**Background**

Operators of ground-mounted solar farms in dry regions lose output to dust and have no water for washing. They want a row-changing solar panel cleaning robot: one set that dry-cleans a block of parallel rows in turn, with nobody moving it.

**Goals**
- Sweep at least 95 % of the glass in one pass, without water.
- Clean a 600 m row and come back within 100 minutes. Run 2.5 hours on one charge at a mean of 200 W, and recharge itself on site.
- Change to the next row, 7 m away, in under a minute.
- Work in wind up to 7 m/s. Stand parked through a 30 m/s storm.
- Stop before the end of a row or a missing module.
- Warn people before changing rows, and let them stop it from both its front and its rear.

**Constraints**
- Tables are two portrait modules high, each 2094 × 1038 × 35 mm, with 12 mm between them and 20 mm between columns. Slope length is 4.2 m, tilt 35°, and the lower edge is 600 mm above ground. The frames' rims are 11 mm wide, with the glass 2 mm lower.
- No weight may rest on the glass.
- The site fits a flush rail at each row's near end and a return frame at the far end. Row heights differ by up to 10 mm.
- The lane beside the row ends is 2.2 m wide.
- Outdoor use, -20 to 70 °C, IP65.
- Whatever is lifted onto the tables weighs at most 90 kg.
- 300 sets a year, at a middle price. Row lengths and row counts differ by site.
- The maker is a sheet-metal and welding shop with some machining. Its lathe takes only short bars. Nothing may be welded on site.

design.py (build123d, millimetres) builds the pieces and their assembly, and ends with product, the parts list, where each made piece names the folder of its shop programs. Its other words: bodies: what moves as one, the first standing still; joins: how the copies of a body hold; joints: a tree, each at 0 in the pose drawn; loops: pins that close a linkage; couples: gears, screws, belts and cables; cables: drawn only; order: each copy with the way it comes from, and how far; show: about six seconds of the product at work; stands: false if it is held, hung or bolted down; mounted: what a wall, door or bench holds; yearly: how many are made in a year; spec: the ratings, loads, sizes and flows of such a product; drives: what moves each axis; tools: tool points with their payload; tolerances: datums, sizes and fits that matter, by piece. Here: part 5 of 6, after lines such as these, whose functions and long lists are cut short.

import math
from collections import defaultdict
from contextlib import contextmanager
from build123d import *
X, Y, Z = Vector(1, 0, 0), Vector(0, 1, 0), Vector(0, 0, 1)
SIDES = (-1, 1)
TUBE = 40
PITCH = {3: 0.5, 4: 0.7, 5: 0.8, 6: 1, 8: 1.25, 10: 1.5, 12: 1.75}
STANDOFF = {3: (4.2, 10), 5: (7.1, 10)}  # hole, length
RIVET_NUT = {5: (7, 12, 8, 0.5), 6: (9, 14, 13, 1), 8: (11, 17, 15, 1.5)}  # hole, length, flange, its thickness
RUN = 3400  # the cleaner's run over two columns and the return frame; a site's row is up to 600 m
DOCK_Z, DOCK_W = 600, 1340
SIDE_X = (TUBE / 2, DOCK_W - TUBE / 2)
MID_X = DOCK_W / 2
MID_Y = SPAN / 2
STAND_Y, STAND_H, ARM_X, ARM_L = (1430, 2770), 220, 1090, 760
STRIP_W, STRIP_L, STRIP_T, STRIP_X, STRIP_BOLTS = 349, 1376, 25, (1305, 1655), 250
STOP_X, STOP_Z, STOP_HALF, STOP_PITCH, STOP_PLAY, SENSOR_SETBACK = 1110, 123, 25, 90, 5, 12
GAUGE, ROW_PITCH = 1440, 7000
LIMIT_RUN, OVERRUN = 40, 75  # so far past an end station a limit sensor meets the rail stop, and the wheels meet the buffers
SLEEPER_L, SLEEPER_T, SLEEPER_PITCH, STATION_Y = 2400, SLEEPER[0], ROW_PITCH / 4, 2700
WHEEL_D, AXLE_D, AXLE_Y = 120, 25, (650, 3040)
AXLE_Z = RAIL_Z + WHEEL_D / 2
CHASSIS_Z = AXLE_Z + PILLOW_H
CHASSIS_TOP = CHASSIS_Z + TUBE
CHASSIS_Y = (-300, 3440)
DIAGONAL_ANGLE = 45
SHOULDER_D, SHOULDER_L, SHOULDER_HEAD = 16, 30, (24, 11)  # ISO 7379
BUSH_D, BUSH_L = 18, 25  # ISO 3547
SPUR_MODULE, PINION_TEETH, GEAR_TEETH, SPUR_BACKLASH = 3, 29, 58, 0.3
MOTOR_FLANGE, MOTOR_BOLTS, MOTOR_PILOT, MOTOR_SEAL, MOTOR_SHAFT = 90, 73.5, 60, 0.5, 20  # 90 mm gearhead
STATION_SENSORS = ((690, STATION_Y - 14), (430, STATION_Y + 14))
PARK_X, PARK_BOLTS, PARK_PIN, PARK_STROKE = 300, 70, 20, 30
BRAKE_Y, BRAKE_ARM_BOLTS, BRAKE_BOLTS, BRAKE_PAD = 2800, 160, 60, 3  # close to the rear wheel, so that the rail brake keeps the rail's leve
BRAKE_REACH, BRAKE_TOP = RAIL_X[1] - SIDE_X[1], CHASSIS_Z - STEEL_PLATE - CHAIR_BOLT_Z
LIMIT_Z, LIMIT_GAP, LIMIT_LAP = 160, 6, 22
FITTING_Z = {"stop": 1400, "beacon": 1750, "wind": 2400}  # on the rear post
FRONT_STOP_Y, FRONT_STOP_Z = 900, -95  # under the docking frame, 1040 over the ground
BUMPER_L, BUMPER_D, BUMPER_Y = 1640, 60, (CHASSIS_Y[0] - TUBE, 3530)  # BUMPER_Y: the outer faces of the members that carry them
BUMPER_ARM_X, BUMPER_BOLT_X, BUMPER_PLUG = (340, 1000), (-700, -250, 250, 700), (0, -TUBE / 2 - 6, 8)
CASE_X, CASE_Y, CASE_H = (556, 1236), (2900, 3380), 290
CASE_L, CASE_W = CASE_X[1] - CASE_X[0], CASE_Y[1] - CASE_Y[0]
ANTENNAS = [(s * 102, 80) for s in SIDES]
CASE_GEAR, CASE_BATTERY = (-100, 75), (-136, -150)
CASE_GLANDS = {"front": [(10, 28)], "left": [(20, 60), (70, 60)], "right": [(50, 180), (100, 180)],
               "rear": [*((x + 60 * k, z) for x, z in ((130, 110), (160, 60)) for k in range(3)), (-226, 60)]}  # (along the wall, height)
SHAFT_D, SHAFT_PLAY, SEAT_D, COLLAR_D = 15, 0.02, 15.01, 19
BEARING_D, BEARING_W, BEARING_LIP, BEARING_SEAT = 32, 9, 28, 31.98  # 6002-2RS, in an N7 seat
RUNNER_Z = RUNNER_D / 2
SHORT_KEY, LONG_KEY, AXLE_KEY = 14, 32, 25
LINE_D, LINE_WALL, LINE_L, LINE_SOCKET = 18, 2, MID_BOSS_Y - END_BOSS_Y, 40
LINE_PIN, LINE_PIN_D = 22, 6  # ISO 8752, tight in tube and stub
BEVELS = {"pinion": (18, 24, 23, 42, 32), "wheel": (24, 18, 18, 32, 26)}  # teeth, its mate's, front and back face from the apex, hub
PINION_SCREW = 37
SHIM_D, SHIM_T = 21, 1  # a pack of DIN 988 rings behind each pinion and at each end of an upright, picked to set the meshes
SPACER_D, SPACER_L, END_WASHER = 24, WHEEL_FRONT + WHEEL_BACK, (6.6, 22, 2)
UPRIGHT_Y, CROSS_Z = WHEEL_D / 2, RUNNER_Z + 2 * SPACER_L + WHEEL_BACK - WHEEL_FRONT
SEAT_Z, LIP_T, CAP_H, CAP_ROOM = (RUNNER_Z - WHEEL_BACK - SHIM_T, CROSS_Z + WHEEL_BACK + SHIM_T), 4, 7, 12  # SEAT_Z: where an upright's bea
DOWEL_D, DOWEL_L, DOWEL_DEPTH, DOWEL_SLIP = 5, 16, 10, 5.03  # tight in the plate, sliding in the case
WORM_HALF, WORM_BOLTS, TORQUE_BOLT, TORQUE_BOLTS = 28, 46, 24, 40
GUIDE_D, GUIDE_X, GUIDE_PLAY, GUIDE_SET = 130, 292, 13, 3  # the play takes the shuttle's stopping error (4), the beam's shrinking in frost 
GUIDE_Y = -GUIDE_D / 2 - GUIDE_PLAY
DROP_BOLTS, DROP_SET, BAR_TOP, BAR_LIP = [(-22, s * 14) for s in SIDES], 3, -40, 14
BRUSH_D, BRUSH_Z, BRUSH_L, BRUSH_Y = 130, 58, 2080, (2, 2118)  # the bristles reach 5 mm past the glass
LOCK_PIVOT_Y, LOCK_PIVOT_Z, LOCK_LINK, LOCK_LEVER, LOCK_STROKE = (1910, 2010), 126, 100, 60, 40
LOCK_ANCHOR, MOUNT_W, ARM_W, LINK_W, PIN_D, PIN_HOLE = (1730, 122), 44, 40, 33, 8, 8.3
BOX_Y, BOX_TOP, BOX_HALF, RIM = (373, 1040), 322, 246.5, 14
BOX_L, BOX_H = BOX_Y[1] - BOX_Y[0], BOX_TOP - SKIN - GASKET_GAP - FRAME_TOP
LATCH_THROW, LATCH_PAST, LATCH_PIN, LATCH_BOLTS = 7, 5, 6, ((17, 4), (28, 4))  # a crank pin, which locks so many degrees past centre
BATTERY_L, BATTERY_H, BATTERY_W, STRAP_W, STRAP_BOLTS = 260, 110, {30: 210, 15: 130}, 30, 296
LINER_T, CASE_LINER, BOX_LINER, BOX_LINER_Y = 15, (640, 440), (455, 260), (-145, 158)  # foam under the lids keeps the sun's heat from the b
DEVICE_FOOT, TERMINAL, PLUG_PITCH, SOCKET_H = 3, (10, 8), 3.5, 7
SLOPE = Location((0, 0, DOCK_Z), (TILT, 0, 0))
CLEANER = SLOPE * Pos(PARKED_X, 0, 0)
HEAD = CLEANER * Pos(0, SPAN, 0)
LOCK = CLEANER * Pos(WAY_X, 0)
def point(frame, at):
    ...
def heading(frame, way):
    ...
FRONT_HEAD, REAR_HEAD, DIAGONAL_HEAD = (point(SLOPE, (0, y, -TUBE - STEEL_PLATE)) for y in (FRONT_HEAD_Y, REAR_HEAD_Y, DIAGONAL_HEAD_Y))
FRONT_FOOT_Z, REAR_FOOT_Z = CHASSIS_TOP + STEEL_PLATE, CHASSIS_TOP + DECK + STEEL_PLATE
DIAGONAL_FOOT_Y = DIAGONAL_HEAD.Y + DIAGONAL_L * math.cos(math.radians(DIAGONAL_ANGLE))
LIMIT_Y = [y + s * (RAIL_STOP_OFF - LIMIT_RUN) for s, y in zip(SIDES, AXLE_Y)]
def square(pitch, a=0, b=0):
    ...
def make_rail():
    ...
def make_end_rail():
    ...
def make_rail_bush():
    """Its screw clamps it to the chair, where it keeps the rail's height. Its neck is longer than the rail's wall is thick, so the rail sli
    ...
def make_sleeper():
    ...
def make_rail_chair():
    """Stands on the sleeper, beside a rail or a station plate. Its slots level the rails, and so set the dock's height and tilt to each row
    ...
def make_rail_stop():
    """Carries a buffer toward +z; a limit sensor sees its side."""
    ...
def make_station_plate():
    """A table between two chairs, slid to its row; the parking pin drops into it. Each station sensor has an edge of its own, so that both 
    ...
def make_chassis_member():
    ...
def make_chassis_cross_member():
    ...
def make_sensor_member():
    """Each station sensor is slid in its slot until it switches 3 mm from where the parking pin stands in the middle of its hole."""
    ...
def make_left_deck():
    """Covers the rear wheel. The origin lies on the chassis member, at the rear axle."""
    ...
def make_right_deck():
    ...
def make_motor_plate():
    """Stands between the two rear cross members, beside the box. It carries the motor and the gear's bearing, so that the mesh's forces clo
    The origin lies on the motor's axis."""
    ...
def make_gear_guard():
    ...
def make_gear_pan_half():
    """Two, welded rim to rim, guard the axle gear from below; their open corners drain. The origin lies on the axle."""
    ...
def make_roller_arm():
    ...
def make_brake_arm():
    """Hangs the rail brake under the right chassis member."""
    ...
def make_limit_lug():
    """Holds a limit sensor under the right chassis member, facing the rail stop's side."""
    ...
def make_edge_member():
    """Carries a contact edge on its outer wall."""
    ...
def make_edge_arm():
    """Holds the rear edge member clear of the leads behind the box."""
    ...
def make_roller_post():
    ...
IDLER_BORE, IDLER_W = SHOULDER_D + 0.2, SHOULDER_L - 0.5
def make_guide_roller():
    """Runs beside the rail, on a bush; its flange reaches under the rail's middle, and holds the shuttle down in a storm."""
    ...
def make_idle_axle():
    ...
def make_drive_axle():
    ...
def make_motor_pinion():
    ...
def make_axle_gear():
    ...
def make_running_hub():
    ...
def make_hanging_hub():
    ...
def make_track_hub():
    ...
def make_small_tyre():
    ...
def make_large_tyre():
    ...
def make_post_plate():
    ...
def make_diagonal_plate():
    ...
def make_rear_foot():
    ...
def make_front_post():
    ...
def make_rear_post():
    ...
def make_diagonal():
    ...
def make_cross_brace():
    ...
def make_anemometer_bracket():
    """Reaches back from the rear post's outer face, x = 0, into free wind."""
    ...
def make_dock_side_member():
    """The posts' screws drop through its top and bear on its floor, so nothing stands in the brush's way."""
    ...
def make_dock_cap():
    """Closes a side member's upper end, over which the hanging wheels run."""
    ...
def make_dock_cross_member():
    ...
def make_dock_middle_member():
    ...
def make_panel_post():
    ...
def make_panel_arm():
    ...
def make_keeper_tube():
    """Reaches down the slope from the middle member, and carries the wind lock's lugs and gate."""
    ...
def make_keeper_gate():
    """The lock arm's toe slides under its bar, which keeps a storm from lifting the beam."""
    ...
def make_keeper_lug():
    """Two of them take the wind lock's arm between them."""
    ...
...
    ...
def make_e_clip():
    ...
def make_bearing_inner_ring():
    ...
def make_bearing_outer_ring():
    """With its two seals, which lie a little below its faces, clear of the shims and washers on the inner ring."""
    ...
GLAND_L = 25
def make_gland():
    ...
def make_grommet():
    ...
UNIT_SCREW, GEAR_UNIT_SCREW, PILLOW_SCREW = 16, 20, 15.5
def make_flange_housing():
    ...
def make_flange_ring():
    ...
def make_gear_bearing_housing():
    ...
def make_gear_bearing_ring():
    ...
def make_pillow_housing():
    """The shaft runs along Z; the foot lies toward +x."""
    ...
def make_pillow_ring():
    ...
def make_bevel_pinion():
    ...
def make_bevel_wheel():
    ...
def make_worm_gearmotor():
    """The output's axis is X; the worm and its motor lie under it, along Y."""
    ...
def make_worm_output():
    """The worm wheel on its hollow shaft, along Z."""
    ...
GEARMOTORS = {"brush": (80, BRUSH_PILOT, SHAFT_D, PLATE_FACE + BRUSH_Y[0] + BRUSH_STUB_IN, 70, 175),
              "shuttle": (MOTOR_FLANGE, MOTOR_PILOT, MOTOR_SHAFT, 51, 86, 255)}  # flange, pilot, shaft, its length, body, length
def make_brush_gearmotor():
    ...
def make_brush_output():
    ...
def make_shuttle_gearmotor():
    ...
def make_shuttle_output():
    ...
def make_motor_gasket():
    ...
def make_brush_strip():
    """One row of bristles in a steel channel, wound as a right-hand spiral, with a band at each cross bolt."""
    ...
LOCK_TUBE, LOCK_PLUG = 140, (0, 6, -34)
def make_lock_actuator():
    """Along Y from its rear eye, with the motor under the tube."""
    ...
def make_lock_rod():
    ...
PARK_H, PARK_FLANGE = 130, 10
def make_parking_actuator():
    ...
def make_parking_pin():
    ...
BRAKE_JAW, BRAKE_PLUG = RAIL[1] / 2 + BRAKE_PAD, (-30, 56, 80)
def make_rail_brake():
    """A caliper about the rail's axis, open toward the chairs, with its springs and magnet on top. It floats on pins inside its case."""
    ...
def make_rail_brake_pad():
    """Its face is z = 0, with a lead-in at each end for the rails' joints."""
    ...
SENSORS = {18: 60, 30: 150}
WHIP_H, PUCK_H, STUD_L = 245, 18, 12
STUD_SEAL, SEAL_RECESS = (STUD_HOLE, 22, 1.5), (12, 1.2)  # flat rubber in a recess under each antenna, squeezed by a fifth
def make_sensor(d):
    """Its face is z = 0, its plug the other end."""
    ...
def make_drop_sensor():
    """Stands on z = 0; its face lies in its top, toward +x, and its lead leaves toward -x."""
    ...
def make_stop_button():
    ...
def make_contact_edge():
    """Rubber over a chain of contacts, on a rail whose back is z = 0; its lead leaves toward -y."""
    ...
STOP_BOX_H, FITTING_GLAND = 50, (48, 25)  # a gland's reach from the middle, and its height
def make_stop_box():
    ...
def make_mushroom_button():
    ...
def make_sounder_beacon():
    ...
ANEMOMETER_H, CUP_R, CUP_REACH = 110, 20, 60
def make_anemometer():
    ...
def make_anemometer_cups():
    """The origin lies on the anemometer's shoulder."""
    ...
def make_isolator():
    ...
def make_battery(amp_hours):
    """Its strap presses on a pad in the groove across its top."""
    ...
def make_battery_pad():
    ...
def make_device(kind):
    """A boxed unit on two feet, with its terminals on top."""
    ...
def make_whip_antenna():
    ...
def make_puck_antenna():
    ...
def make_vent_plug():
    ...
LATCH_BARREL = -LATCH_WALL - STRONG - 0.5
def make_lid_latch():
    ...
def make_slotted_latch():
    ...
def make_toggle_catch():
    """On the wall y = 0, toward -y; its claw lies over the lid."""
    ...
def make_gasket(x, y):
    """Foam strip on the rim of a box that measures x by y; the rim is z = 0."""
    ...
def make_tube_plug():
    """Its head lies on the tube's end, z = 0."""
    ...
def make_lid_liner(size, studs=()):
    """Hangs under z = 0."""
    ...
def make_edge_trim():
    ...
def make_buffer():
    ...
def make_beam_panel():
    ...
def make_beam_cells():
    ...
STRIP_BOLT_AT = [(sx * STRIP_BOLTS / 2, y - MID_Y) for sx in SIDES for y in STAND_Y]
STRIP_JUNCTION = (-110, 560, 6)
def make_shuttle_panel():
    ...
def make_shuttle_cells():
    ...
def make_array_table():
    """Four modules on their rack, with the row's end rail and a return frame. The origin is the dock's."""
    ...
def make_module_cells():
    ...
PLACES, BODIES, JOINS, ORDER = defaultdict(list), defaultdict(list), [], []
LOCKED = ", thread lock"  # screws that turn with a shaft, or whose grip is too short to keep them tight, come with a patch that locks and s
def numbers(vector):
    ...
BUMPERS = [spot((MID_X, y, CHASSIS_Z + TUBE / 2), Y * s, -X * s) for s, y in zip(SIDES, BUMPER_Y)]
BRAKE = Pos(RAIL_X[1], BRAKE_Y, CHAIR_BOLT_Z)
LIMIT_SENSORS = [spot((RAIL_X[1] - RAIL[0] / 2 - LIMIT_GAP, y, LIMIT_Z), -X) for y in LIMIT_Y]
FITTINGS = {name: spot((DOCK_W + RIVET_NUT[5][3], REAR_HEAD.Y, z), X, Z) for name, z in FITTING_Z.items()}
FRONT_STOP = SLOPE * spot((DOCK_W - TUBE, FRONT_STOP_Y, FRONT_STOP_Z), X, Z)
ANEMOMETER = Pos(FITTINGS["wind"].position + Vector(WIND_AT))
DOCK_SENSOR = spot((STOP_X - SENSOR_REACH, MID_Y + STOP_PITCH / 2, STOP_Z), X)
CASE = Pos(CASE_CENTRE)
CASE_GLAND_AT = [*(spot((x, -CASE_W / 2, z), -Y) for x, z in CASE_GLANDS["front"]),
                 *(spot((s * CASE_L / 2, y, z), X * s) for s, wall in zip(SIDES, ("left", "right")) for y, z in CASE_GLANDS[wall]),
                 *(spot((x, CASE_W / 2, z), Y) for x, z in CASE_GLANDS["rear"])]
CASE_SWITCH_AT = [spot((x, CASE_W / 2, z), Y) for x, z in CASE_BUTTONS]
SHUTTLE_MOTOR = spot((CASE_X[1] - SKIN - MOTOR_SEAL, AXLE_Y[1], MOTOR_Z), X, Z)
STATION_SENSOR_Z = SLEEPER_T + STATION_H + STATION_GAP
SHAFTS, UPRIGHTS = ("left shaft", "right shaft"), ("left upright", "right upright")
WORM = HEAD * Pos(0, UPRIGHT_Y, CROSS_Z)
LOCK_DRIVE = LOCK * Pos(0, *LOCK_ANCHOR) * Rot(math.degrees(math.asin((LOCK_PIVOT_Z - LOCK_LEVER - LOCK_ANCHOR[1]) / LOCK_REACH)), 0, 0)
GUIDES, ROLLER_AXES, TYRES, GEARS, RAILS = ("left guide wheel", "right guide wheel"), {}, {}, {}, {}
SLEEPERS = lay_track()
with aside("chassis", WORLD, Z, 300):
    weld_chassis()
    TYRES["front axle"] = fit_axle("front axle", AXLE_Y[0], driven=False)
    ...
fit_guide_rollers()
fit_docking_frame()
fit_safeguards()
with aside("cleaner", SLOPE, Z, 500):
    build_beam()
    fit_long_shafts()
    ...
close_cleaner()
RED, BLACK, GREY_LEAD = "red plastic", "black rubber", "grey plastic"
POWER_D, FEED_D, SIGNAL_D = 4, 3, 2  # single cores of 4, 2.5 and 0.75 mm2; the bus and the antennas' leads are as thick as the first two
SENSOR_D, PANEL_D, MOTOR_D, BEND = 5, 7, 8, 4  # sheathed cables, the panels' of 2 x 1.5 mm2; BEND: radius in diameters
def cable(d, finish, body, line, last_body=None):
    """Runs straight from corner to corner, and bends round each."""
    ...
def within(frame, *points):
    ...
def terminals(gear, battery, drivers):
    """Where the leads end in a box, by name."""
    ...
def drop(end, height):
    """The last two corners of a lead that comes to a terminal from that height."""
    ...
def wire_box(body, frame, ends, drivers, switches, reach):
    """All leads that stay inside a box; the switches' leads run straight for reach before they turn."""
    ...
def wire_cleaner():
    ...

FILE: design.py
def wire_shuttle():
    ends = terminals(CASE_GEAR, CASE_BATTERY, 1)
    wire_box("shuttle", CASE, ends, 1, CASE_SWITCH_AT, 35)
    for k, (x, y) in enumerate(ANTENNAS):
        cable(FEED_D, BLACK, "shuttle", within(CASE, *drop(Vector(x, y, CASE_LID_Z - STUD_L), 230 + 10 * k)[::-1], *drop(ends[f"radio antenna {k + 1}"], 230 + 10 * k)))
    plug = point(CASE.inverse() * SHUTTLE_MOTOR, (0, 0, -GEARMOTORS["shuttle"][5] - 6))
    cable(MOTOR_D, BLACK, "shuttle", within(CASE, plug, *drop(plug - X * 40, 158)[::-1], *drop(ends["driver1 motor"], 158)))

    def outside(terminal, height, number, *points, d=SENSOR_D):
        """From a terminal through a gland in the box's wall."""
        inner, wall, outer = within(CASE_GLAND_AT[number], (0, 0, -32), (0, 0, 0), (0, 0, GLAND_L + 30))
        rise = [Vector(inner.X, inner.Y, height)] if height != inner.Z else []
        cable(d, BLACK, "shuttle", [*within(CASE, *drop(ends[terminal], height)[::-1], *rise, inner, wall, outer), *points])

    for number, (x, y) in enumerate(STATION_SENSORS):
        outside(f"board sensor {number + 1}", 166 + 6 * number, number, *drop(Vector(x, y, STATION_SENSOR_Z + SENSORS[30]), CHASSIS_TOP + 60))
    outside("board lock", 152, 2, *drop(Vector(PARK_X, STATION_Y, CHASSIS_TOP + PARK_H), CHASSIS_TOP + PARK_H + 40))

    def diagonal(shift):
        """Tied to the inner face of the right diagonal."""
        return [Vector(SIDE_X[1] - TUBE / 2 - 4, DIAGONAL_FOOT_Y - rise / math.tan(math.radians(DIAGONAL_ANGLE)) + shift, REAR_FOOT_Z + rise) for rise in (260, 1380)]

    sensor_plug = point(SLOPE * DOCK_SENSOR, (0, 0, SENSORS[30]))
    outside("board sensor 3", CASE_GLANDS["right"][0][1], 3, *diagonal(-8), *within(SLOPE, *((1270, MID_Y + STOP_PITCH / 2, z) for z in (-60, STOP_Z))), sensor_plug)
    first, second = (Vector(x, MID_Y, STAND_H + TUBE) + Vector(STRIP_JUNCTION) for x in STRIP_X)
    post = SIDE_X[1] - TUBE / 2 - 4, STAND_Y[1] - 15
    outside("charger panel", CASE_GLANDS["right"][1][1], 4, *diagonal(8), *within(SLOPE, (post[0], MID_Y + 90, -50), (*post, -50), (*post, STAND_H - 20), *drop(first - X * 10, STAND_H - 20)), d=PANEL_D)
    cable(PANEL_D, BLACK, "shuttle", within(SLOPE, *drop(first + X * 10, STAND_H + 15)[::-1], *drop(second, STAND_H + 15)))

    def up_post(k, top):
        """Tied to the back of the right rear post."""
        x, y = SIDE_X[1] + 12 * (1 - k), REAR_HEAD.Y + TUBE / 2 + 3
        return [Vector(x, y + 60, 520 - 20 * k), Vector(x, y, 640), Vector(x, y, top)]

    def into(fitting, side):
        """From below into a fitting's gland."""
        reach, z = FITTING_GLAND
        return within(fitting, (-70, side * (reach + 40), z), (0, side * (reach + 40), z), (0, side * reach, z))

    ends["board stop loop"] = ends["board stop"] - X * PLUG_PITCH
    for k, (terminal, name) in enumerate((("board stop loop", "stop"), ("board beacon", "beacon"))):
        outside(terminal, 186 + 6 * k, 5 + k, *up_post(k, FITTING_Z[name] - 160), *into(FITTINGS[name], -1))
    outside("board sensor 4", 198, 7, *up_post(2, FITTING_Z["wind"] - 100), *within(ANEMOMETER, (0, 0, -90), (0, 0, -STUD_L)))
    flank = DOCK_W + 6  # leads that are tied to the outer faces of the right post, diagonal and members
    strut = [Vector(flank, DIAGONAL_FOOT_Y - rise / math.tan(math.radians(DIAGONAL_ANGLE)), REAR_FOOT_Z + rise) for rise in (80, 1480)]
    cable(SENSOR_D, BLACK, "shuttle", [*into(FITTINGS["stop"], 1)[::-1], *(Vector(flank, REAR_HEAD.Y, z) for z in (FITTING_Z["stop"] - 160, strut[0].Z)), *strut,
                                       *within(SLOPE, (flank, MID_Y - 200, -TUBE / 2), (flank, FRONT_STOP_Y + 260, -TUBE / 2), (flank, FRONT_STOP_Y + 180, FRONT_STOP_Z)),
                                       *into(FRONT_STOP, -1)[1:]])

    def into_edge(at, y):
        """From behind an edge member, under it and up into its contact edge."""
        end = point(at, BUMPER_PLUG)
        return [Vector(end.X, y, 165), Vector(end.X, end.Y, 165), end]

    # Down the inner face of the right front post, and forward inside the chassis
    inside, behind, along = SIDE_X[1] - TUBE / 2 - 8, CHASSIS_Y[0] + 4, CHASSIS_Z + 7
    cable(SENSOR_D, BLACK, "shuttle", [*into(FRONT_STOP, 1)[:0:-1], *(Vector(inside, FRONT_HEAD.Y, z) for z in (800, along)),
                                       Vector(inside, behind, along), Vector(MID_X, behind, along), *into_edge(BUMPERS[0], behind)])
    ends["board edge loop"] = ends["board stop"] - X * 3 * PLUG_PITCH
    outside("board edge loop", 222, 11, *into_edge(BUMPERS[1], CASE_Y[1] + GLAND_L + 30))

    def under_deck(number, z):
        """Round the end of the right chassis member, and forward beside it."""
        x, y, _ = point(CASE * CASE_GLAND_AT[number], (0, 0, GLAND_L + 30))
        return [Vector(x, y, z), *(Vector(x, CHASSIS_Y[1] + 30, z) for x in (flank - 70, flank))]

    (front_turn, front_plug), (rear_turn, rear_plug) = (within(at, (0, 0, SENSORS[18] + 40), (0, 0, SENSORS[18])) for at in LIMIT_SENSORS)
    high, low, down = CHASSIS_TOP - 6, CHASSIS_TOP - 12, LIMIT_Y[0] + 45
    outside("driver1 limit 1", 204, 8, *under_deck(8, high), Vector(flank, down, high), Vector(flank, down, LIMIT_Z), Vector(front_turn.X, down, LIMIT_Z), front_turn, front_plug)
    outside("driver1 brake", 210, 9, *under_deck(9, low), Vector(flank, BRAKE_Y + 175, low), *within(BRAKE, Vector(BRAKE_PLUG) + Y * 60, BRAKE_PLUG))
    outside("driver1 limit 2", 216, 10, under_deck(10, CHASSIS_Z - 10)[0], rear_turn + Y * 100, rear_turn, rear_plug)


wire_cleaner()
wire_shuttle()


def placed(name, piece):
    return [place * piece for place in PLACES[name]]


if __name__ == "__main__":
    assembly = Compound(children=[
        *placed("Sleeper", make_sleeper()),  # Sleeper
        *placed("Rail chair", make_rail_chair()),  # Rail chair
        *placed("Rail", make_rail()),  # Rail
        *placed("End rail", make_end_rail()),  # End rail
        *placed("Rail stop", make_rail_stop()),  # Rail stop
        *placed("Rail bush", make_rail_bush()),  # Rail bush
        *placed("Cap screw M8x30", make_screw("ISO4762", 8, 30)),  # Cap screw M8x30
        *placed("Washer M8", make_sleeve(*TRACK_WASHER)),  # Washer M8
        *placed("Station plate", make_station_plate()),  # Station plate
        *placed("Array table", make_array_table()),  # Array table
        *placed("Module cells", make_module_cells()),  # Module cells
        *placed("Chassis member", make_chassis_member()),  # Chassis member
        *placed("Chassis cross member", make_chassis_cross_member()),  # Chassis cross member
        *placed("Sensor member", make_sensor_member()),  # Sensor member
        *placed("Motor plate", make_motor_plate()),  # Motor plate
        *placed("Left deck", make_left_deck()),  # Left deck
        *placed("Right deck", make_right_deck()),  # Right deck
        *placed("Idle axle", make_idle_axle()),  # Idle axle
        *placed("Pillow block", make_pillow_housing()),  # Pillow block
        *placed("Pillow block ring", make_pillow_ring()),  # Pillow block ring
        *placed("Set screw M6x6, thread lock", make_screw("ISO4026", 6, 6)),  # Set screw M6x6, thread lock
        *placed("Key 6x6x25", make_key(MOTOR_SHAFT, AXLE_KEY)),  # Key 6x6x25
        *placed("Key 8x7x25", make_key(AXLE_D, AXLE_KEY)),  # Key 8x7x25
        *placed("Track hub", make_track_hub()),  # Track hub
        *placed("Large tyre", make_large_tyre()),  # Large tyre
        *placed("Set screw M6x10, thread lock", make_screw("ISO4026", 6, 10)),  # Set screw M6x10, thread lock
        *placed("Cap screw M10x30", make_screw("ISO4762", 10, 30)),  # Cap screw M10x30
        *placed("Nut M10", make_lock_nut(10)),  # Nut M10
        *placed("Drive axle", make_drive_axle()),  # Drive axle
        *placed("Axle gear", make_axle_gear()),  # Axle gear
        *placed("Gear bearing housing", make_gear_bearing_housing()),  # Gear bearing housing
        *placed("Gear bearing ring", make_gear_bearing_ring()),  # Gear bearing ring
        *placed("Cap screw M8x16, thread lock", make_screw("ISO4762", 8, 16)),  # Cap screw M8x16, thread lock
        *placed("Gear pan half", make_gear_pan_half()),  # Gear pan half
        *placed("Clinch nut M6", make_clinch_nut(6)),  # Clinch nut M6
        *placed("Cap screw M6x16, thread lock", make_screw("ISO4762", 6, 16)),  # Cap screw M6x16, thread lock
        *placed("Shuttle box", make_shuttle_box()),  # Shuttle box
        *placed("Shuttle box left wall", make_shuttle_box_left_wall()),  # Shuttle box left wall
        *placed("Shuttle box right wall", make_shuttle_box_right_wall()),  # Shuttle box right wall
        *placed("Standoff M5x10", make_sleeve(5, *STANDOFF[5])),  # Standoff M5x10
        *placed("Clinch nut M5", make_clinch_nut(5)),  # Clinch nut M5
        *placed("Clinch nut M4", make_clinch_nut(4)),  # Clinch nut M4
        *placed("Cable gland", make_gland()),  # Cable gland
        *placed("Lock nut M16", make_thin_nut(16)),  # Lock nut M16
        *placed("Vent plug", make_vent_plug()),  # Vent plug
        *placed("Lock nut M12", make_thin_nut(12)),  # Lock nut M12
        *placed("Cap screw M6x12, thread lock", make_screw("ISO4762", 6, 12)),  # Cap screw M6x12, thread lock
        *placed("Motor gasket", make_motor_gasket()),  # Motor gasket
        *placed("Shuttle gearmotor", make_shuttle_gearmotor()),  # Shuttle gearmotor
        *placed("Shuttle gearmotor output", make_shuttle_output()),  # Shuttle gearmotor output
        *placed("Cap screw M6x20, thread lock", make_screw("ISO4762", 6, 20)),  # Cap screw M6x20, thread lock
        *placed("Motor pinion", make_motor_pinion()),  # Motor pinion
        *placed("Rivet nut M5", make_rivet_nut(5)),  # Rivet nut M5
        *placed("Gear guard", make_gear_guard()),  # Gear guard
        *placed("Button screw M5x12, thread lock", make_screw("ISO7380", 5, 12)),  # Button screw M5x12, thread lock
        *placed("Mounting plate", make_mounting_plate()),  # Mounting plate
        *placed("Standoff M3x10", make_sleeve(3, *STANDOFF[3])),  # Standoff M3x10
        *placed("Controller board", make_controller_board()),  # Controller board
        *placed("Button screw M3x6, thread lock", make_screw("ISO7380", 3, 6)),  # Button screw M3x6, thread lock
        *placed("Motor driver", make_device("driver")),  # Motor driver
        *placed("Solar charger", make_device("charger")),  # Solar charger
        *placed("Radio modem", make_device("radio")),  # Radio modem
        *placed("Contactor", make_device("contactor")),  # Contactor
        *placed("Fuse holder", make_device("fuse")),  # Fuse holder
        *placed("Control fuse holder", make_device("control fuse")),  # Control fuse holder
        *placed("Button screw M4x8, thread lock", make_screw("ISO7380", 4, 8)),  # Button screw M4x8, thread lock
        *placed("Battery 15 Ah", make_battery(15)),  # Battery 15 Ah
        *placed("Battery strap", make_battery_strap()),  # Battery strap
        *placed("Battery pad", make_battery_pad()),  # Battery pad
        *placed("Isolator switch", make_isolator()),  # Isolator switch
        *placed("Lock nut M22", make_thin_nut(22)),  # Lock nut M22
        *placed("Stop button", make_stop_button()),  # Stop button
        *placed("Shuttle box gasket", make_gasket(CASE_L, CASE_W)),  # Shuttle box gasket
        *placed("Shuttle box lid", make_shuttle_box_lid()),  # Shuttle box lid
        *placed("Shuttle lid liner", make_lid_liner(CASE_LINER, ANTENNAS)),  # Shuttle lid liner
        *placed("Antenna gasket", make_sleeve(*STUD_SEAL)),  # Antenna gasket
        *placed("Whip antenna", make_whip_antenna()),  # Whip antenna
        *placed("Toggle catch", make_toggle_catch()),  # Toggle catch
        *placed("Inductive sensor M30", make_sensor(30)),  # Inductive sensor M30
        *placed("Station sensor M30", make_sensor(30)),  # Station sensor M30
        *placed("Sensor nut M30", make_thin_nut(30)),  # Sensor nut M30
        *placed("Parking lock actuator", make_parking_actuator()),  # Parking lock actuator
        *placed("Parking lock pin", make_parking_pin()),  # Parking lock pin
        *placed("Post plate", make_post_plate()),  # Post plate
        *placed("Front post", make_front_post()),  # Front post
        *placed("Rear foot", make_rear_foot()),  # Rear foot
        *placed("Rear post", make_rear_post()),  # Rear post
        *placed("Diagonal", make_diagonal()),  # Diagonal
        *placed("Diagonal plate", make_diagonal_plate()),  # Diagonal plate
        *placed("Rivet nut M8", make_rivet_nut(8)),  # Rivet nut M8
        *placed("Cap screw M8x12, thread lock", make_screw("ISO4762", 8, 12)),  # Cap screw M8x12, thread lock
        *placed("Cross brace", make_cross_brace()),  # Cross brace
        *placed("Cap screw M8x20, thread lock", make_screw("ISO4762", 8, 20)),  # Cap screw M8x20, thread lock
        *placed("Roller arm", make_roller_arm()),  # Roller arm
        *placed("Roller post", make_roller_post()),  # Roller post
        *placed("Cap screw M12x25, thread lock", make_screw("ISO4762", 12, 25)),  # Cap screw M12x25, thread lock
        *placed("Guide roller", make_guide_roller()),  # Guide roller
        *placed("Roller bush", make_sleeve(SHOULDER_D + 0.1, BUSH_D + 0.04, BUSH_L)),  # Roller bush
        *placed("Shoulder screw, thread lock", make_shoulder_screw()),  # Shoulder screw, thread lock
        *placed("Dock side member", make_dock_side_member()),  # Dock side member
        *placed("Dock cross member", make_dock_cross_member()),  # Dock cross member
        *placed("Dock middle member", make_dock_middle_member()),  # Dock middle member
        *placed("Panel post", make_panel_post()),  # Panel post
        *placed("Panel arm", make_panel_arm()),  # Panel arm
        *placed("Tube plug", make_tube_plug()),  # Tube plug

        *placed("Dock cap", make_dock_cap()),  # Dock cap
        *placed("Keeper tube", make_keeper_tube()),  # Keeper tube
        *placed("Keeper lug", make_keeper_lug()),  # Keeper lug
        *placed("Keeper gate", make_keeper_gate()),  # Keeper gate
        *placed("Stop post", make_stop_post()),  # Stop post
        *placed("Stop plate", make_stop_plate()),  # Stop plate
        *placed("Shuttle panel", make_shuttle_panel()),  # Shuttle panel
        *placed("Shuttle panel cells", make_shuttle_cells()),  # Shuttle panel cells
        *placed("Rubber buffer", make_buffer()),  # Rubber buffer
        *placed("Nut M8", make_lock_nut(8)),  # Nut M8
        *placed("Brake arm", make_brake_arm()),  # Brake arm
        *placed("Rail brake", make_rail_brake()),  # Rail brake
        *placed("Rail brake pad", make_rail_brake_pad()),  # Rail brake pad
        *placed("Limit lug", make_limit_lug()),  # Limit lug
        *placed("Edge arm", make_edge_arm()),  # Edge arm
        *placed("Edge member", make_edge_member()),  # Edge member
        *placed("Contact edge", make_contact_edge()),  # Contact edge
        *placed("Button plate", make_button_plate()),  # Button plate
        *placed("Stop box", make_stop_box()),  # Stop box
        *placed("Sounder beacon", make_sounder_beacon()),  # Sounder beacon
        *placed("Anemometer bracket", make_anemometer_bracket()),  # Anemometer bracket
        *placed("Anemometer", make_anemometer()),  # Anemometer
        *placed("Anemometer cups", make_anemometer_cups()),  # Anemometer cups
        *placed("Mushroom stop button", make_mushroom_button()),  # Mushroom stop button
        *placed("Limit sensor M18", make_sensor(18)),  # Limit sensor M18
        *placed("Left beam member", make_left_beam_member()),  # Left beam member
        *placed("Rivet nut M6", make_rivet_nut(6)),  # Rivet nut M6
        *placed("Rib", make_rib()),  # Rib
        *placed("Right beam member", make_right_beam_member()),  # Right beam member
        *placed("Middle plate", make_middle_plate()),  # Middle plate
        *placed("Lock mount", make_lock_mount()),  # Lock mount
        *placed("Nut M6", make_lock_nut(6)),  # Nut M6
        *placed("Grommet", make_grommet()),  # Grommet
        *placed("Flange bearing housing", make_flange_housing()),  # Flange bearing housing
        *placed("Flange bearing ring", make_flange_ring()),  # Flange bearing ring
        *placed("Middle stub", make_middle_stub()),  # Middle stub
        *placed("Key 5x5x14", make_key(SHAFT_D, SHORT_KEY)),  # Key 5x5x14
        *placed("Running hub", make_running_hub()),  # Running hub
        *placed("Small tyre", make_small_tyre()),  # Small tyre
        *placed("Set screw M5x10, thread lock", make_screw("ISO4026", 5, 10)),  # Set screw M5x10, thread lock
        *placed("Set screw M4x5, thread lock", make_screw("ISO4026", 4, 5)),  # Set screw M4x5, thread lock
        *placed("Long shaft", make_long_shaft()),  # Long shaft
        *placed("End stub", make_end_stub()),  # End stub
        *placed("Spring pin", make_spring_pin()),  # Spring pin
        *placed("Washer M6", make_sleeve(*SLOT_WASHER)),  # Washer M6
        *placed("Cap screw M6x30", make_screw("ISO4762", 6, 30)),  # Cap screw M6x30
        *placed("Button screw M6x30", make_screw("ISO7380", 6, 30)),  # Button screw M6x30
        *placed("Brush stub", make_brush_stub()),  # Brush stub
        *placed("Brush tube", make_brush_tube()),  # Brush tube
        *placed("Brush strip", make_brush_strip()),  # Brush strip
        *placed("Brush plug", make_brush_plug()),  # Brush plug
        *placed("Brush clamp", make_brush_clamp()),  # Brush clamp
        *placed("Cap screw M6x55", make_screw("ISO4762", 6, 55)),  # Cap screw M6x55
        *placed("Lower end plate", make_lower_end_plate()),  # Lower end plate
        *placed("Sensor bracket", make_sensor_bracket()),  # Sensor bracket
        *placed("Inductive sensor M18", make_sensor(18)),  # Inductive sensor M18
        *placed("Sensor nut M18", make_thin_nut(18)),  # Sensor nut M18
        *placed("Brush gearmotor", make_brush_gearmotor()),  # Brush gearmotor
        *placed("Brush gearmotor output", make_brush_output()),  # Brush gearmotor output
        *placed("Cap screw M6x35", make_screw("ISO4762", 6, 35)),  # Cap screw M6x35
        *placed("Countersunk screw M8x25, thread lock", make_screw("ISO10642", 8, 25)),  # Countersunk screw M8x25, thread lock
        *placed("Guide tray", make_guide_tray()),  # Guide tray
        *placed("Guide bar", make_guide_bar()),  # Guide bar
        *placed("Guide post", make_guide_post()),  # Guide post
        *placed("Guide sleeve", make_guide_sleeve()),  # Guide sleeve
        *placed("Guide washer", make_sleeve(*GUIDE_WASHER)),  # Guide washer
        *placed("Cap screw M10x65", make_screw("ISO4762", 10, 65)),  # Cap screw M10x65
        *placed("Cap screw M8x80", make_screw("ISO4762", 8, 80)),  # Cap screw M8x80
        *placed("Guide wheel", make_guide_wheel()),  # Guide wheel
        *placed("Upper end plate", make_upper_end_plate()),  # Upper end plate
        *placed("Bearing inner ring", make_bearing_inner_ring()),  # Bearing inner ring
        *placed("Bearing outer ring", make_bearing_outer_ring()),  # Bearing outer ring
        *placed("Dowel pin", make_dowel()),  # Dowel pin
        *placed("Shim", make_sleeve(SHAFT_D + 0.1, SHIM_D, SHIM_T)),  # Shim
        *placed("Bevel pinion", make_bevel_pinion()),  # Bevel pinion
        *placed("Left gear case", make_left_gear_case()),  # Left gear case
        *placed("Right gear case", make_right_gear_case()),  # Right gear case
        *placed("Pinion carrier", make_pinion_carrier()),  # Pinion carrier
        *placed("Cap screw M5x20, thread lock", make_screw("ISO4762", 5, 20)),  # Cap screw M5x20, thread lock
        *placed("Bearing cap", make_bearing_cap()),  # Bearing cap
        *placed("Grease nipple", make_grease_nipple()),  # Grease nipple
        *placed("Bearing spacer", make_bearing_spacer()),  # Bearing spacer
        *placed("Upright shaft", make_upright_shaft()),  # Upright shaft
        *placed("Key 5x5x32", make_key(SHAFT_D, LONG_KEY)),  # Key 5x5x32
        *placed("Bevel wheel", make_bevel_wheel()),  # Bevel wheel
        *placed("Hanging hub", make_hanging_hub()),  # Hanging hub
        *placed("End washer", make_sleeve(*END_WASHER)),  # End washer
        *placed("Button screw M6x12, thread lock", make_screw("ISO7380", 6, 12)),  # Button screw M6x12, thread lock
        *placed("Hood stay", make_hood_stay()),  # Hood stay
        *placed("Cap screw M6x90", make_screw("ISO4762", 6, 90)),  # Cap screw M6x90
        *placed("Cross shaft", make_cross_shaft()),  # Cross shaft
        *placed("Travel gearmotor", make_worm_gearmotor()),  # Travel gearmotor
        *placed("Travel gearmotor output", make_worm_output()),  # Travel gearmotor output
        *placed("Torque arm", make_torque_arm()),  # Torque arm
        *placed("Lock link", make_lock_link()),  # Lock link
        *placed("Wind lock actuator", make_lock_actuator()),  # Wind lock actuator
        *placed("Wind lock rod", make_lock_rod()),  # Wind lock rod
        *placed("Clevis pin 8x50", make_clevis_pin(MOUNT_W)),  # Clevis pin 8x50
        *placed("E-clip", make_e_clip()),  # E-clip
        *placed("Clevis pin 8x40", make_clevis_pin(LINK_W)),  # Clevis pin 8x40
        *placed("Lock arm", make_lock_arm()),  # Lock arm
        *placed("Clevis pin 8x45", make_clevis_pin(ARM_W)),  # Clevis pin 8x45
        *placed("Control box", make_control_box()),  # Control box
        *placed("Control box front", make_control_box_front()),  # Control box front
        *placed("Control box back", make_control_box_back()),  # Control box back
        *placed("Latch keeper", make_latch_keeper()),  # Latch keeper
        *placed("Button screw M4x6, thread lock", make_screw("ISO7380", 4, 6)),  # Button screw M4x6, thread lock
        *placed("Sealing washer", make_sleeve(*SEAL_WASHER)),  # Sealing washer
        *placed("Battery 30 Ah", make_battery(30)),  # Battery 30 Ah
        *placed("Control box gasket", make_gasket(2 * BOX_HALF, BOX_L)),  # Control box gasket
        *placed("Hook", make_hook()),  # Hook
        *placed("Sensor bar", make_sensor_bar()),  # Sensor bar
        *placed("Drop sensor", make_drop_sensor()),  # Drop sensor
        *placed("Plain cover", make_plain_cover()),  # Plain cover
        *placed("Panel cover", make_panel_cover()),  # Panel cover
        *placed("Beam panel", make_beam_panel()),  # Beam panel
        *placed("Beam panel cells", make_beam_cells()),  # Beam panel cells
        *placed("Upper hood", make_upper_hood()),  # Upper hood
        *placed("Lower hood", make_lower_hood()),  # Lower hood
        *placed("Left nose side", make_left_nose_side()),  # Left nose side
        *placed("Right nose side", make_right_nose_side()),  # Right nose side
        *placed("Cover screw, thread lock", make_screw("ISO7380", 5, 12)),  # Cover screw, thread lock
        *placed("Puck antenna", make_puck_antenna()),  # Puck antenna
        *placed("Control box lid", make_control_box_lid()),  # Control box lid
        *placed("Lid rib", make_lid_rib()),  # Lid rib
        *placed("Control lid liner", make_lid_liner(BOX_LINER)),  # Control lid liner
        *placed("Edge trim", make_edge_trim()),  # Edge trim
        *placed("Lid latch", make_lid_latch()),  # Lid latch
        *placed("Slotted latch", make_slotted_latch()),  # Slotted latch
    ])

ZINC_STEEL, PLATED, ALLOY, GREY, STAINLESS = "zinc steel", "zinc steel", "aluminium", "#c9d0d4 paint", "stainless steel"
S235, BENT_ALLOY, CUT_ALLOY = "mild steel S235", "aluminium 5052-H32", "aluminium 6061-T6"


def made(material, finish, *names):
    return {name: {"folder": name.lower().replace(" ", "_"), "material": material, "finish": finish} for name in names}


def bought(name, finish, material=None, grams=None, threads=(), **more):
    given = {"material": material, "grams": grams, "threads": list(threads)}
    return {"bought": name, "finish": finish, **{word: value for word, value in given.items() if value}, **more}


def thread(d, start, end, male=False, pitch=None):
    return {"male": male, "d": d, "pitch": pitch or PITCH[d], "from": list(start), "to": list(end)}


def axial(d, z0, z1, male=False, pitch=None):
    return [thread(d, (0, 0, z0), (0, 0, z1), male, pitch)]


SCREW_KINDS = {"Cap screw": "ISO4762", "Button screw": "ISO7380", "Countersunk screw": "ISO10642", "Set screw": "ISO4026",
               "Nut": "ISO7040", "Clinch nut": "CLINCH", "Standoff": "STANDOFF", "Washer": "ISO7089"}
TRAVEL_MOTOR = "brushless DC worm gear motor 24 V 150 W, 60:1, with Hall encoder and hollow shaft 15"
BRUSH_GEARMOTOR = "brushless DC gear motor 24 V 120 W, 10:1, with Hall encoder"
SHUTTLE_GEARMOTOR = "brushless DC gear motor 24 V 200 W, 50:1, 27 N m at 60 rpm, with Hall encoder and spring brake 1 N m"
LOCK_ACTUATOR = "linear actuator 24 V 300 N, stroke 40, self-locking, with bushed eyes, end switches and Hall encoder"
PARK_ACTUATOR = "locking bolt actuator 24 V 150 N, hardened bolt 20, stroke 30, self-locking, with end switches and Hall encoder"
FLANGE_UNIT, PILLOW_UNIT, TABLE = "sealed flange bearing unit KFL002", "sealed pillow block bearing UCP205", "solar table with four modules 2094 x 1038"
BEAM_PANEL, SHUTTLE_PANEL = "semi-flexible solar panel 10 V 80 W", "framed solar panel 18 V 70 W"
GEAR_UNIT, STOP_BOX = "sealed flange bearing unit KFL005", "latching emergency stop button in a box with two glands, 24 V 6 A, IP65"
RAIL_BRAKE = "spring-applied electromagnetic caliper brake 24 V 30 W, floating, for a 60 mm rail, clamps with 4.5 kN, IP65"
WIND_SENSOR = "cup anemometer 0 to 50 m/s, 24 V, NPN pulses, stud mount M12"

PIECES = {
    **made(S235, ZINC_STEEL, "Rail", "Sleeper", "Rail chair", "Rail stop", "Station plate", "Chassis member", "Chassis cross member", "Sensor member", "Left deck", "Right deck",
           "Motor plate", "Roller arm", "Post plate", "Diagonal plate", "Rear foot", "Front post", "Rear post", "Diagonal", "Cross brace", "Dock side member",
           "Dock cross member", "Dock middle member", "Panel post", "Panel arm", "Keeper lug", "Stop post", "Stop plate", "End rail", "Dock cap", "Keeper tube", "Keeper gate",
           "Brake arm", "Limit lug", "Button plate", "Edge arm", "Edge member"),
    **made("steel C45", PLATED, "Idle axle", "Drive axle", "Motor pinion", "Axle gear", "Roller post", "Cross shaft"),
    **made("stainless steel 303", STAINLESS, "End stub", "Middle stub", "Upright shaft", "Brush stub", "Rail bush", "Guide sleeve"),
    **made("stainless steel 304", STAINLESS, "Hook", "Latch keeper", "Brush clamp"),
    **made("aluminium 6063-T6", ALLOY, "Left beam member", "Right beam member"),
    **made(CUT_ALLOY, ALLOY, "Lower end plate", "Middle plate", "Upper end plate", "Left gear case", "Right gear case", "Pinion carrier", "Bearing spacer", "Running hub", "Hanging hub",
           "Track hub", "Guide roller", "Long shaft", "Brush tube", "Brush plug", "Guide bar", "Guide post"),
    **made(BENT_ALLOY, ALLOY, "Rib", "Guide tray", "Sensor bracket", "Sensor bar", "Torque arm", "Hood stay", "Lock mount", "Lock link", "Lock arm", "Mounting plate", "Battery strap",
           "Gear guard", "Gear pan half", "Lid rib", "Anemometer bracket"),
    **made(BENT_ALLOY, GREY, "Plain cover", "Panel cover", "Lower hood", "Left nose side", "Right nose side", "Upper hood", "Control box", "Control box front", "Control box back", "Control box lid"),
    **made(BENT_ALLOY, "#bdbab0 paint", "Shuttle box", "Shuttle box left wall", "Shuttle box right wall", "Shuttle box lid"),
    **made("acetal (POM)", "#d9dee0 plastic", "Guide wheel"),
    **made("TPU", "black rubber", "Small tyre", "Large tyre"),
    **made("FR4", "green plastic", "Controller board"),
    **{name: bought(f"{SCREW_KINDS[kind]} {size}", STAINLESS) for name in PLACES for kind, _, size in [name.removesuffix(LOCKED).rpartition(" ")] if kind in SCREW_KINDS},
    **{name: bought(f"parallel key DIN 6885 A {name.split()[1]}", STAINLESS, "stainless steel 304") for name in PLACES if name.startswith("Key ")},
    **{f"Rivet nut M{d}": bought(f"knurled rivet nut M{d}", STAINLESS, "stainless steel 304", threads=axial(d, 0, -length)) for d, (_, length, _, _) in RIVET_NUT.items()},
    **{f"Clevis pin 8x{length}": bought(f"grooved clevis pin 8x{length}", STAINLESS, "stainless steel 304") for length in PIN_LENGTHS.values()},
    **{f"Lock nut M{d}": bought(f"ISO4035 M{d}x1.5", "nickel") for d in (12, 16)},
    **{f"Sensor nut M{d}": bought(f"thin nut M{d}x{p}", "nickel", "brass", threads=axial(d, 0, THIN_NUTS[d][1], pitch=p)) for d, p in ((18, 1), (30, 1.5))},
    **{f"Inductive sensor M{d}": bought(f"inductive proximity sensor M{d}, {kind}, 24 V, NPN, IP67", "nickel", grams=g, threads=axial(d, 0, SENSORS[d] - 8, True, p))
       for d, p, g, kind in ((18, 1, 50, "range 12 mm on steel"), (30, 1.5, 240, "long barrel, range 30 mm on all metals"))},
    "Station sensor M30": bought("inductive proximity sensor M30, long barrel, flush, range 15 mm on steel, 24 V, NPN, IP67", "nickel", grams=240, threads=axial(30, 0, SENSORS[30] - 8, True, 1.5)),
    "Limit sensor M18": bought("inductive proximity sensor M18, range 12 mm on steel, 24 V, NPN, normally closed, IP67", "nickel", grams=50, threads=axial(18, 0, SENSORS[18] - 8, True, 1)),
    "Rail brake": bought(RAIL_BRAKE, "black paint", grams=5500, threads=[thread(8, (x, y, BRAKE_TOP), (x, y, BRAKE_TOP - 16)) for x, y in square(BRAKE_BOLTS)]),
    "Rail brake pad": bought(RAIL_BRAKE, "#55585a plastic", grams=15),
    "Contact edge": bought(f"contact edge {TUBE} x {BUMPER_D} x {BUMPER_L} with a chain of normally closed contacts, 24 V, 30 mm of give after switching, IP65", "black rubber",
                           grams=2600, threads=[thread(6, (x, 0, 0), (x, 0, 14)) for x in BUMPER_BOLT_X]),
    "Stop box": bought(STOP_BOX, "#e0b400 plastic", grams=170),
    "Mushroom stop button": bought(STOP_BOX, "#c0281e plastic", grams=25),
    "Sounder beacon": bought("LED sounder beacon 24 V 2.5 W, 95 dB, IP65", "#e08a1e plastic", grams=160),
    "Anemometer": bought(WIND_SENSOR, "black plastic", grams=150, threads=axial(12, 0, -STUD_L, True, 1.5)),
    "Anemometer cups": bought(WIND_SENSOR, "black plastic", grams=30),
    **{name: bought(f"self-adhesive closed-cell insulating foam {x} x {y} x {LINER_T}", "black rubber", "foam")
       for name, (x, y) in (("Shuttle lid liner", CASE_LINER), ("Control lid liner", BOX_LINER))},
    "Guide washer": bought("large washer ISO 7093 M10", STAINLESS, "stainless steel 304"),
    "Lock nut M22": bought("thin nut M22x1.5", "black plastic", "PA6", threads=axial(22, 0, THIN_NUTS[22][1], pitch=1.5)),
    f"Cover screw{LOCKED}": bought("ISO7380 M5x12", STAINLESS),
    "End washer": bought("large washer ISO 7094 M6", STAINLESS, "stainless steel 304"),
    "E-clip": bought("DIN6799 7", STAINLESS),
    "Dowel pin": bought(f"ISO2338 {DOWEL_D}x{DOWEL_L}", STAINLESS),
    "Spring pin": bought(f"slotted spring pin ISO 8752 {LINE_PIN_D}x{LINE_D}", STAINLESS, "stainless spring steel 301"),
    "Shim": bought(f"shim rings DIN 988 {SHAFT_D}x{SHIM_D}, pack of 1 mm", "steel", "steel DC01"),
    "Bearing cap": bought(f"rubber-coated sealing cap {BEARING_D} x {CAP_H}", "black rubber", "rubber NBR"),
    "Grease nipple": bought("grease nipple DIN 71412 A M6", STAINLESS, "stainless steel 303", threads=axial(6, 0, -NIPPLE_THREAD, True)),
    "Roller bush": bought(f"polymer plain bush {SHOULDER_D}x{BUSH_D}x{BUSH_L}", "#55585a plastic", "PA6-GF30"),
    "Drop sensor": bought("block inductive proximity sensor 68 x 40 x 40, range 40 mm on all metals, 24 V, NPN, IP67", "black plastic", grams=170,
                          threads=[thread(4, (x, y, 0), (x, y, 8)) for x, y in DROP_BOLTS]),
    "Sealing washer": bought("bonded sealing washer M6", STAINLESS, "stainless steel 304"),
    "Motor gasket": bought("fibre flange gasket for a 90 mm gearhead", "#3c6e5a plastic", grams=4),
    "Vent plug": bought("membrane vent plug M12x1.5, IP67", "black plastic", "PA6", threads=axial(12, 0, -10, True, 1.5)),
    f"Shoulder screw{LOCKED}": bought("shoulder screw ISO 7379 16x30 M12", STAINLESS, "stainless steel 304", threads=axial(12, 0, -18, True)),
    "Bearing inner ring": bought("BEARING 6002", STAINLESS),  # the 2RS kind, with a lip seal on each side
    "Bearing outer ring": bought("BEARING 6002", STAINLESS),
    "Cable gland": bought("GLAND M16", "black plastic"),
    "Grommet": bought("cable grommet 18 in 24", "black rubber", "rubber EPDM"),
    "Flange bearing housing": bought(FLANGE_UNIT, "zinc steel", "zinc", 65),
    "Flange bearing ring": bought(FLANGE_UNIT, "steel", "stainless steel 420", 35, [thread(4, (0, 12, UNIT_SCREW), (0, 7.5, UNIT_SCREW))]),
    "Pillow block": bought(PILLOW_UNIT, "#27476e paint", "cast iron", 620),
    "Pillow block ring": bought(PILLOW_UNIT, "steel", "bearing steel 100Cr6", 170, [thread(6, (-17, 0, PILLOW_SCREW), (-AXLE_D / 2, 0, PILLOW_SCREW))]),
    "Gear bearing housing": bought(GEAR_UNIT, "zinc steel", "zinc", 130),
    "Gear bearing ring": bought(GEAR_UNIT, "steel", "stainless steel 420", 90, [thread(6, (0, 17, GEAR_UNIT_SCREW), (0, AXLE_D / 2, GEAR_UNIT_SCREW))]),
    # The bevel pair is no stock ratio: a gear maker cuts it to order
    "Bevel pinion": bought("hardened bevel gear, module 2.5, 18 teeth", "blackened steel", "steel C45", 120, [thread(5, (0, 16, PINION_SCREW), (0, 7.5, PINION_SCREW))]),
    "Bevel wheel": bought("hardened bevel gear, module 2.5, 24 teeth", "blackened steel", "steel C45", 160),
    "Travel gearmotor": bought(TRAVEL_MOTOR, "#3a4a5c paint", grams=2600, threads=[thread(6, (WORM_HALF, y, z), (WORM_HALF - 12, y, z)) for y, z in square(WORM_BOLTS)]),
    "Travel gearmotor output": bought(TRAVEL_MOTOR, "steel", grams=300),
    "Brush gearmotor": bought(BRUSH_GEARMOTOR, "black paint", grams=2100),
    "Brush gearmotor output": bought(BRUSH_GEARMOTOR, "steel", grams=140),
    "Shuttle gearmotor": bought(SHUTTLE_GEARMOTOR, "black paint", grams=4600, threads=[thread(6, (x, y, 0), (x, y, -12)) for x, y in square(MOTOR_BOLTS)]),
    "Shuttle gearmotor output": bought(SHUTTLE_GEARMOTOR, "steel", grams=230),
    "Wind lock actuator": bought(LOCK_ACTUATOR, "aluminium", grams=400),
    "Wind lock rod": bought(LOCK_ACTUATOR, "chrome", "steel C45", 110),
    "Parking lock actuator": bought(PARK_ACTUATOR, "aluminium", grams=600, threads=[thread(6, (s * PARK_BOLTS / 2, 0, 0), (s * PARK_BOLTS / 2, 0, PARK_FLANGE)) for s in SIDES]),
    "Parking lock pin": bought(PARK_ACTUATOR, STAINLESS, "stainless steel 420", 450),
    "Brush strip": bought("spiral strip brush, two rows of PA610 bristles, 130 x 40", "black plastic", "soft nylon bristles", 1400, flexible=True),
    **{f"Battery {ah} Ah": bought(f"self-heating LiFePO4 battery 25.6 V {ah} Ah, wide-temperature cells (-20 to 70 C), with protection board and thermistor", "#24457a plastic", grams=240 * ah)
       for ah in BATTERY_W},
    "Battery pad": bought("self-adhesive EPDM foam strip 30 x 3", "black rubber", "foam"),
    "Motor driver": bought("brushless motor driver 24 V 15 A, 30 A peak, RS-485, with brake output and two limit inputs", "black paint", grams=300),
    "Solar charger": bought("MPPT boost solar charger 25.6 V 10 A", "#2f6fb0 plastic", grams=300),
    "Radio modem": bought("LoRa and 4G radio modem 24 V, RS-485", "aluminium", grams=110),
    "Contactor": bought("DC contactor 24 V 50 A", "black plastic", grams=160),
    "Fuse holder": bought("fuse holder with fuse 32 V 30 A", "black plastic", grams=60),
    "Control fuse holder": bought("fuse holder with fuse 32 V 5 A", "black plastic", grams=60),
    "Stop button": bought("latching emergency stop button 22 mm, 24 V 6 A, IP65", "#8a8f94 plastic", grams=45, threads=axial(22, 0, -12, True, 1.5)),
    "Isolator switch": bought("rotary isolator switch 22 mm, 32 V 32 A, IP65", "#8a8f94 plastic", grams=50, threads=axial(22, 0, -12, True, 1.5)),
    "Whip antenna": bought("whip antenna, stud mount M12", "black plastic", grams=70, threads=axial(12, 0, -STUD_L, True, 1.5)),
    "Puck antenna": bought("LoRa and 4G puck antenna, stud mount M12", "black plastic", grams=45, threads=axial(12, 0, -STUD_L, True, 1.5)),
    "Antenna gasket": bought("flat rubber gasket 22 x 12.3 x 1.5", "black rubber", "rubber EPDM"),
    **{name: bought(f"quarter-turn cam latch M22 with {head}, throw {LATCH_THROW} mm", "black plastic", grams=g, threads=axial(22, 0, -LATCH_BARREL, True, 1.5))
       for name, head, g in (("Lid latch", "wing handle", 70), ("Slotted latch", "slotted head", 35))},
    "Toggle catch": bought("toggle catch", STAINLESS, grams=70),
    "Rubber buffer": bought("rubber buffer 30 x 40 with stud M8", "black rubber", "rubber NR", 45, axial(8, 0, -20, True)),
    "Edge trim": bought("edge trim, clip profile for 1.5 mm sheet", "#1c2238 plastic", "PVC"),
    "Tube plug": bought("ribbed end plug for square tube 40 x 40", "black plastic", "LDPE"),
    "Control box gasket": bought("soft self-adhesive EPDM foam strip 10 x 8", "black rubber", "foam"),
    "Shuttle box gasket": bought("soft self-adhesive EPDM foam strip 10 x 8, long", "black rubber", "foam"),
    "Beam panel": bought(BEAM_PANEL, "#dfe3e6 plastic", grams=1250),
    "Beam panel cells": bought(BEAM_PANEL, "#474c66 plastic", grams=250),
    "Shuttle panel": bought(SHUTTLE_PANEL, "black paint", grams=4600, threads=[thread(6, (x, y, 0), (x, y, 14)) for x, y in STRIP_BOLT_AT]),
    "Shuttle panel cells": bought(SHUTTLE_PANEL, "#5d6070 plastic", grams=250),
    "Array table": bought(TABLE, "aluminium", grams=160000, prop=True),
    "Module cells": bought(TABLE, "#1e2a52 plastic", grams=1000, prop=True),
}
UP_SLOPE, OFF_GLASS = heading(SLOPE, Y), heading(SLOPE, Z)


def hinge(name, on, at, axis, **more):
    return {"name": name, "type": "hinge", "on": on, "moves": name, "at": numbers(at), "axis": numbers(axis), **more}


def slide(name, on, moves, at, axis, reach, **more):
    return {"name": name, "type": "slide", "on": on, "moves": moves, "at": numbers(at), "axis": numbers(axis), "range": list(reach), **more}


def lock_point(y, drop=0):
    return point(LOCK, (0, y, LOCK_PIVOT_Z - drop))


BEVEL_RATIO = BEVELS["pinion"][0] / BEVELS["wheel"][0]

product = {
    "name": "Row-changing solar panel cleaning robot",
    "yearly": 300,
    "pieces": PIECES,
    "bodies": dict(BODIES),
    "joins": JOINS,
    # Shuttle and cleaner run as far as a site's track and rows go, the cleaner up to 600 m; here they have one row pitch and two module columns
    "joints": [
        slide("shuttle", "ground", "shuttle", (MID_X, AXLE_Y[1], AXLE_Z), Y, (-OVERRUN, ROW_PITCH + OVERRUN), after={"parking lock": PARK_STROKE}),
        slide("parking lock", "shuttle", "parking pin", (PARK_X, STATION_Y, CHASSIS_TOP), Z, (0, PARK_STROKE)),
        *(hinge(name, "shuttle", (MID_X, y, AXLE_Z), X) for name, y in zip(("front axle", "rear axle"), AXLE_Y)),
        hinge("shuttle motor", "shuttle", SHUTTLE_MOTOR.position, X),
        *(hinge(name, "shuttle", at, Z) for name, at in ROLLER_AXES.items()),
        hinge("anemometer", "shuttle", point(ANEMOMETER, (0, 0, ANEMOMETER_H + 8)), Z),
        slide("travel", "shuttle", "cleaner", point(CLEANER, (0, MID_Y, RUNNER_Z)), X, (-RUN, STOP_PLAY), after={"wind lock": LOCK_STROKE}),
        *(hinge(name, "cleaner", point(CLEANER, (x, MID_Y, z)), UP_SLOPE) for name, (x, z) in zip(SHAFTS, RUNNER_AXES)),
        *(hinge(name, "cleaner", point(HEAD, (x, UPRIGHT_Y, SEAT_Z[0])), OFF_GLASS) for name, (x, _) in zip(UPRIGHTS, RUNNER_AXES)),
        hinge("cross shaft", "cleaner", WORM.position, X),
        *(hinge(name, "cleaner", point(CLEANER, (s * GUIDE_X, GUIDE_Y, -IDLER_W / 2)), OFF_GLASS) for name, s in zip(GUIDES, SIDES)),
        hinge("brush", "cleaner", point(CLEANER, (0, MID_Y, BRUSH_Z)), UP_SLOPE),
        hinge("lock actuator", "cleaner", LOCK_DRIVE.position, X),
        slide("wind lock", "lock actuator", "lock rod", point(LOCK_DRIVE, (0, LOCK_TUBE, 0)), heading(LOCK_DRIVE, Y), (0, LOCK_STROKE)),
        *(hinge(name, "cleaner", lock_point(y), X) for name, y in zip(("lock link", "lock follower"), LOCK_PIVOT_Y)),
        hinge("lock arm", "lock link", lock_point(LOCK_PIVOT_Y[0], LOCK_LINK), X),
    ],
    "loops": [
        {"between": ["lock rod", "lock link"], "at": numbers(lock_point(LOCK_PIVOT_Y[0], LOCK_LEVER)), "axis": numbers(X)},
        {"between": ["lock arm", "lock follower"], "at": numbers(lock_point(LOCK_PIVOT_Y[1], LOCK_LINK)), "axis": numbers(X)},
    ],
    "couples": [
        *({"follows": name, "drive": "shuttle", "friction": True, "between": [TYRES[name], RAILS[name]]} for name in ("front axle", "rear axle")),
        {"follows": "shuttle motor", "drive": "rear axle", "ratio": -GEAR_TEETH / PINION_TEETH, "between": ["Motor pinion-1", "Axle gear-1"]},
        {"follows": SHAFTS[0], "drive": "travel", "friction": True, "between": [TYRES[SHAFTS[0]], "Dock cross member-4"]},
        {"follows": UPRIGHTS[0], "drive": SHAFTS[0], "ratio": -BEVEL_RATIO, "between": GEARS[UPRIGHTS[0]][1::-1]},
        {"follows": "cross shaft", "drive": UPRIGHTS[0], "ratio": 1 / BEVEL_RATIO, "between": GEARS[UPRIGHTS[0]][:1:-1]},
        {"follows": UPRIGHTS[1], "drive": "cross shaft", "ratio": BEVEL_RATIO, "between": GEARS[UPRIGHTS[1]][2:]},
        {"follows": SHAFTS[1], "drive": UPRIGHTS[1], "ratio": -1 / BEVEL_RATIO, "between": GEARS[UPRIGHTS[1]][:2]},
    ],
    "drives": [
        {"joint": "shuttle", "by": ["Shuttle gearmotor-1", "Shuttle gearmotor output-1"], "rated": 800, "peak": 1600, "speed": 188, "brake": True},
        {"joint": "travel", "by": ["Travel gearmotor-1", "Travel gearmotor output-1"], "rated": 310, "peak": 620, "speed": 235},
        {"joint": "brush", "by": ["Brush gearmotor-1", "Brush gearmotor output-1"], "rated": 3.4, "peak": 6.8, "speed": 1800},
        {"joint": "wind lock", "by": ["Wind lock actuator-1", "Wind lock rod-1"], "rated": 300, "peak": 400, "speed": 10},
        {"joint": "parking lock", "by": ["Parking lock actuator-1", "Parking lock pin-1"], "rated": 150, "peak": 200, "speed": 10},
    ],
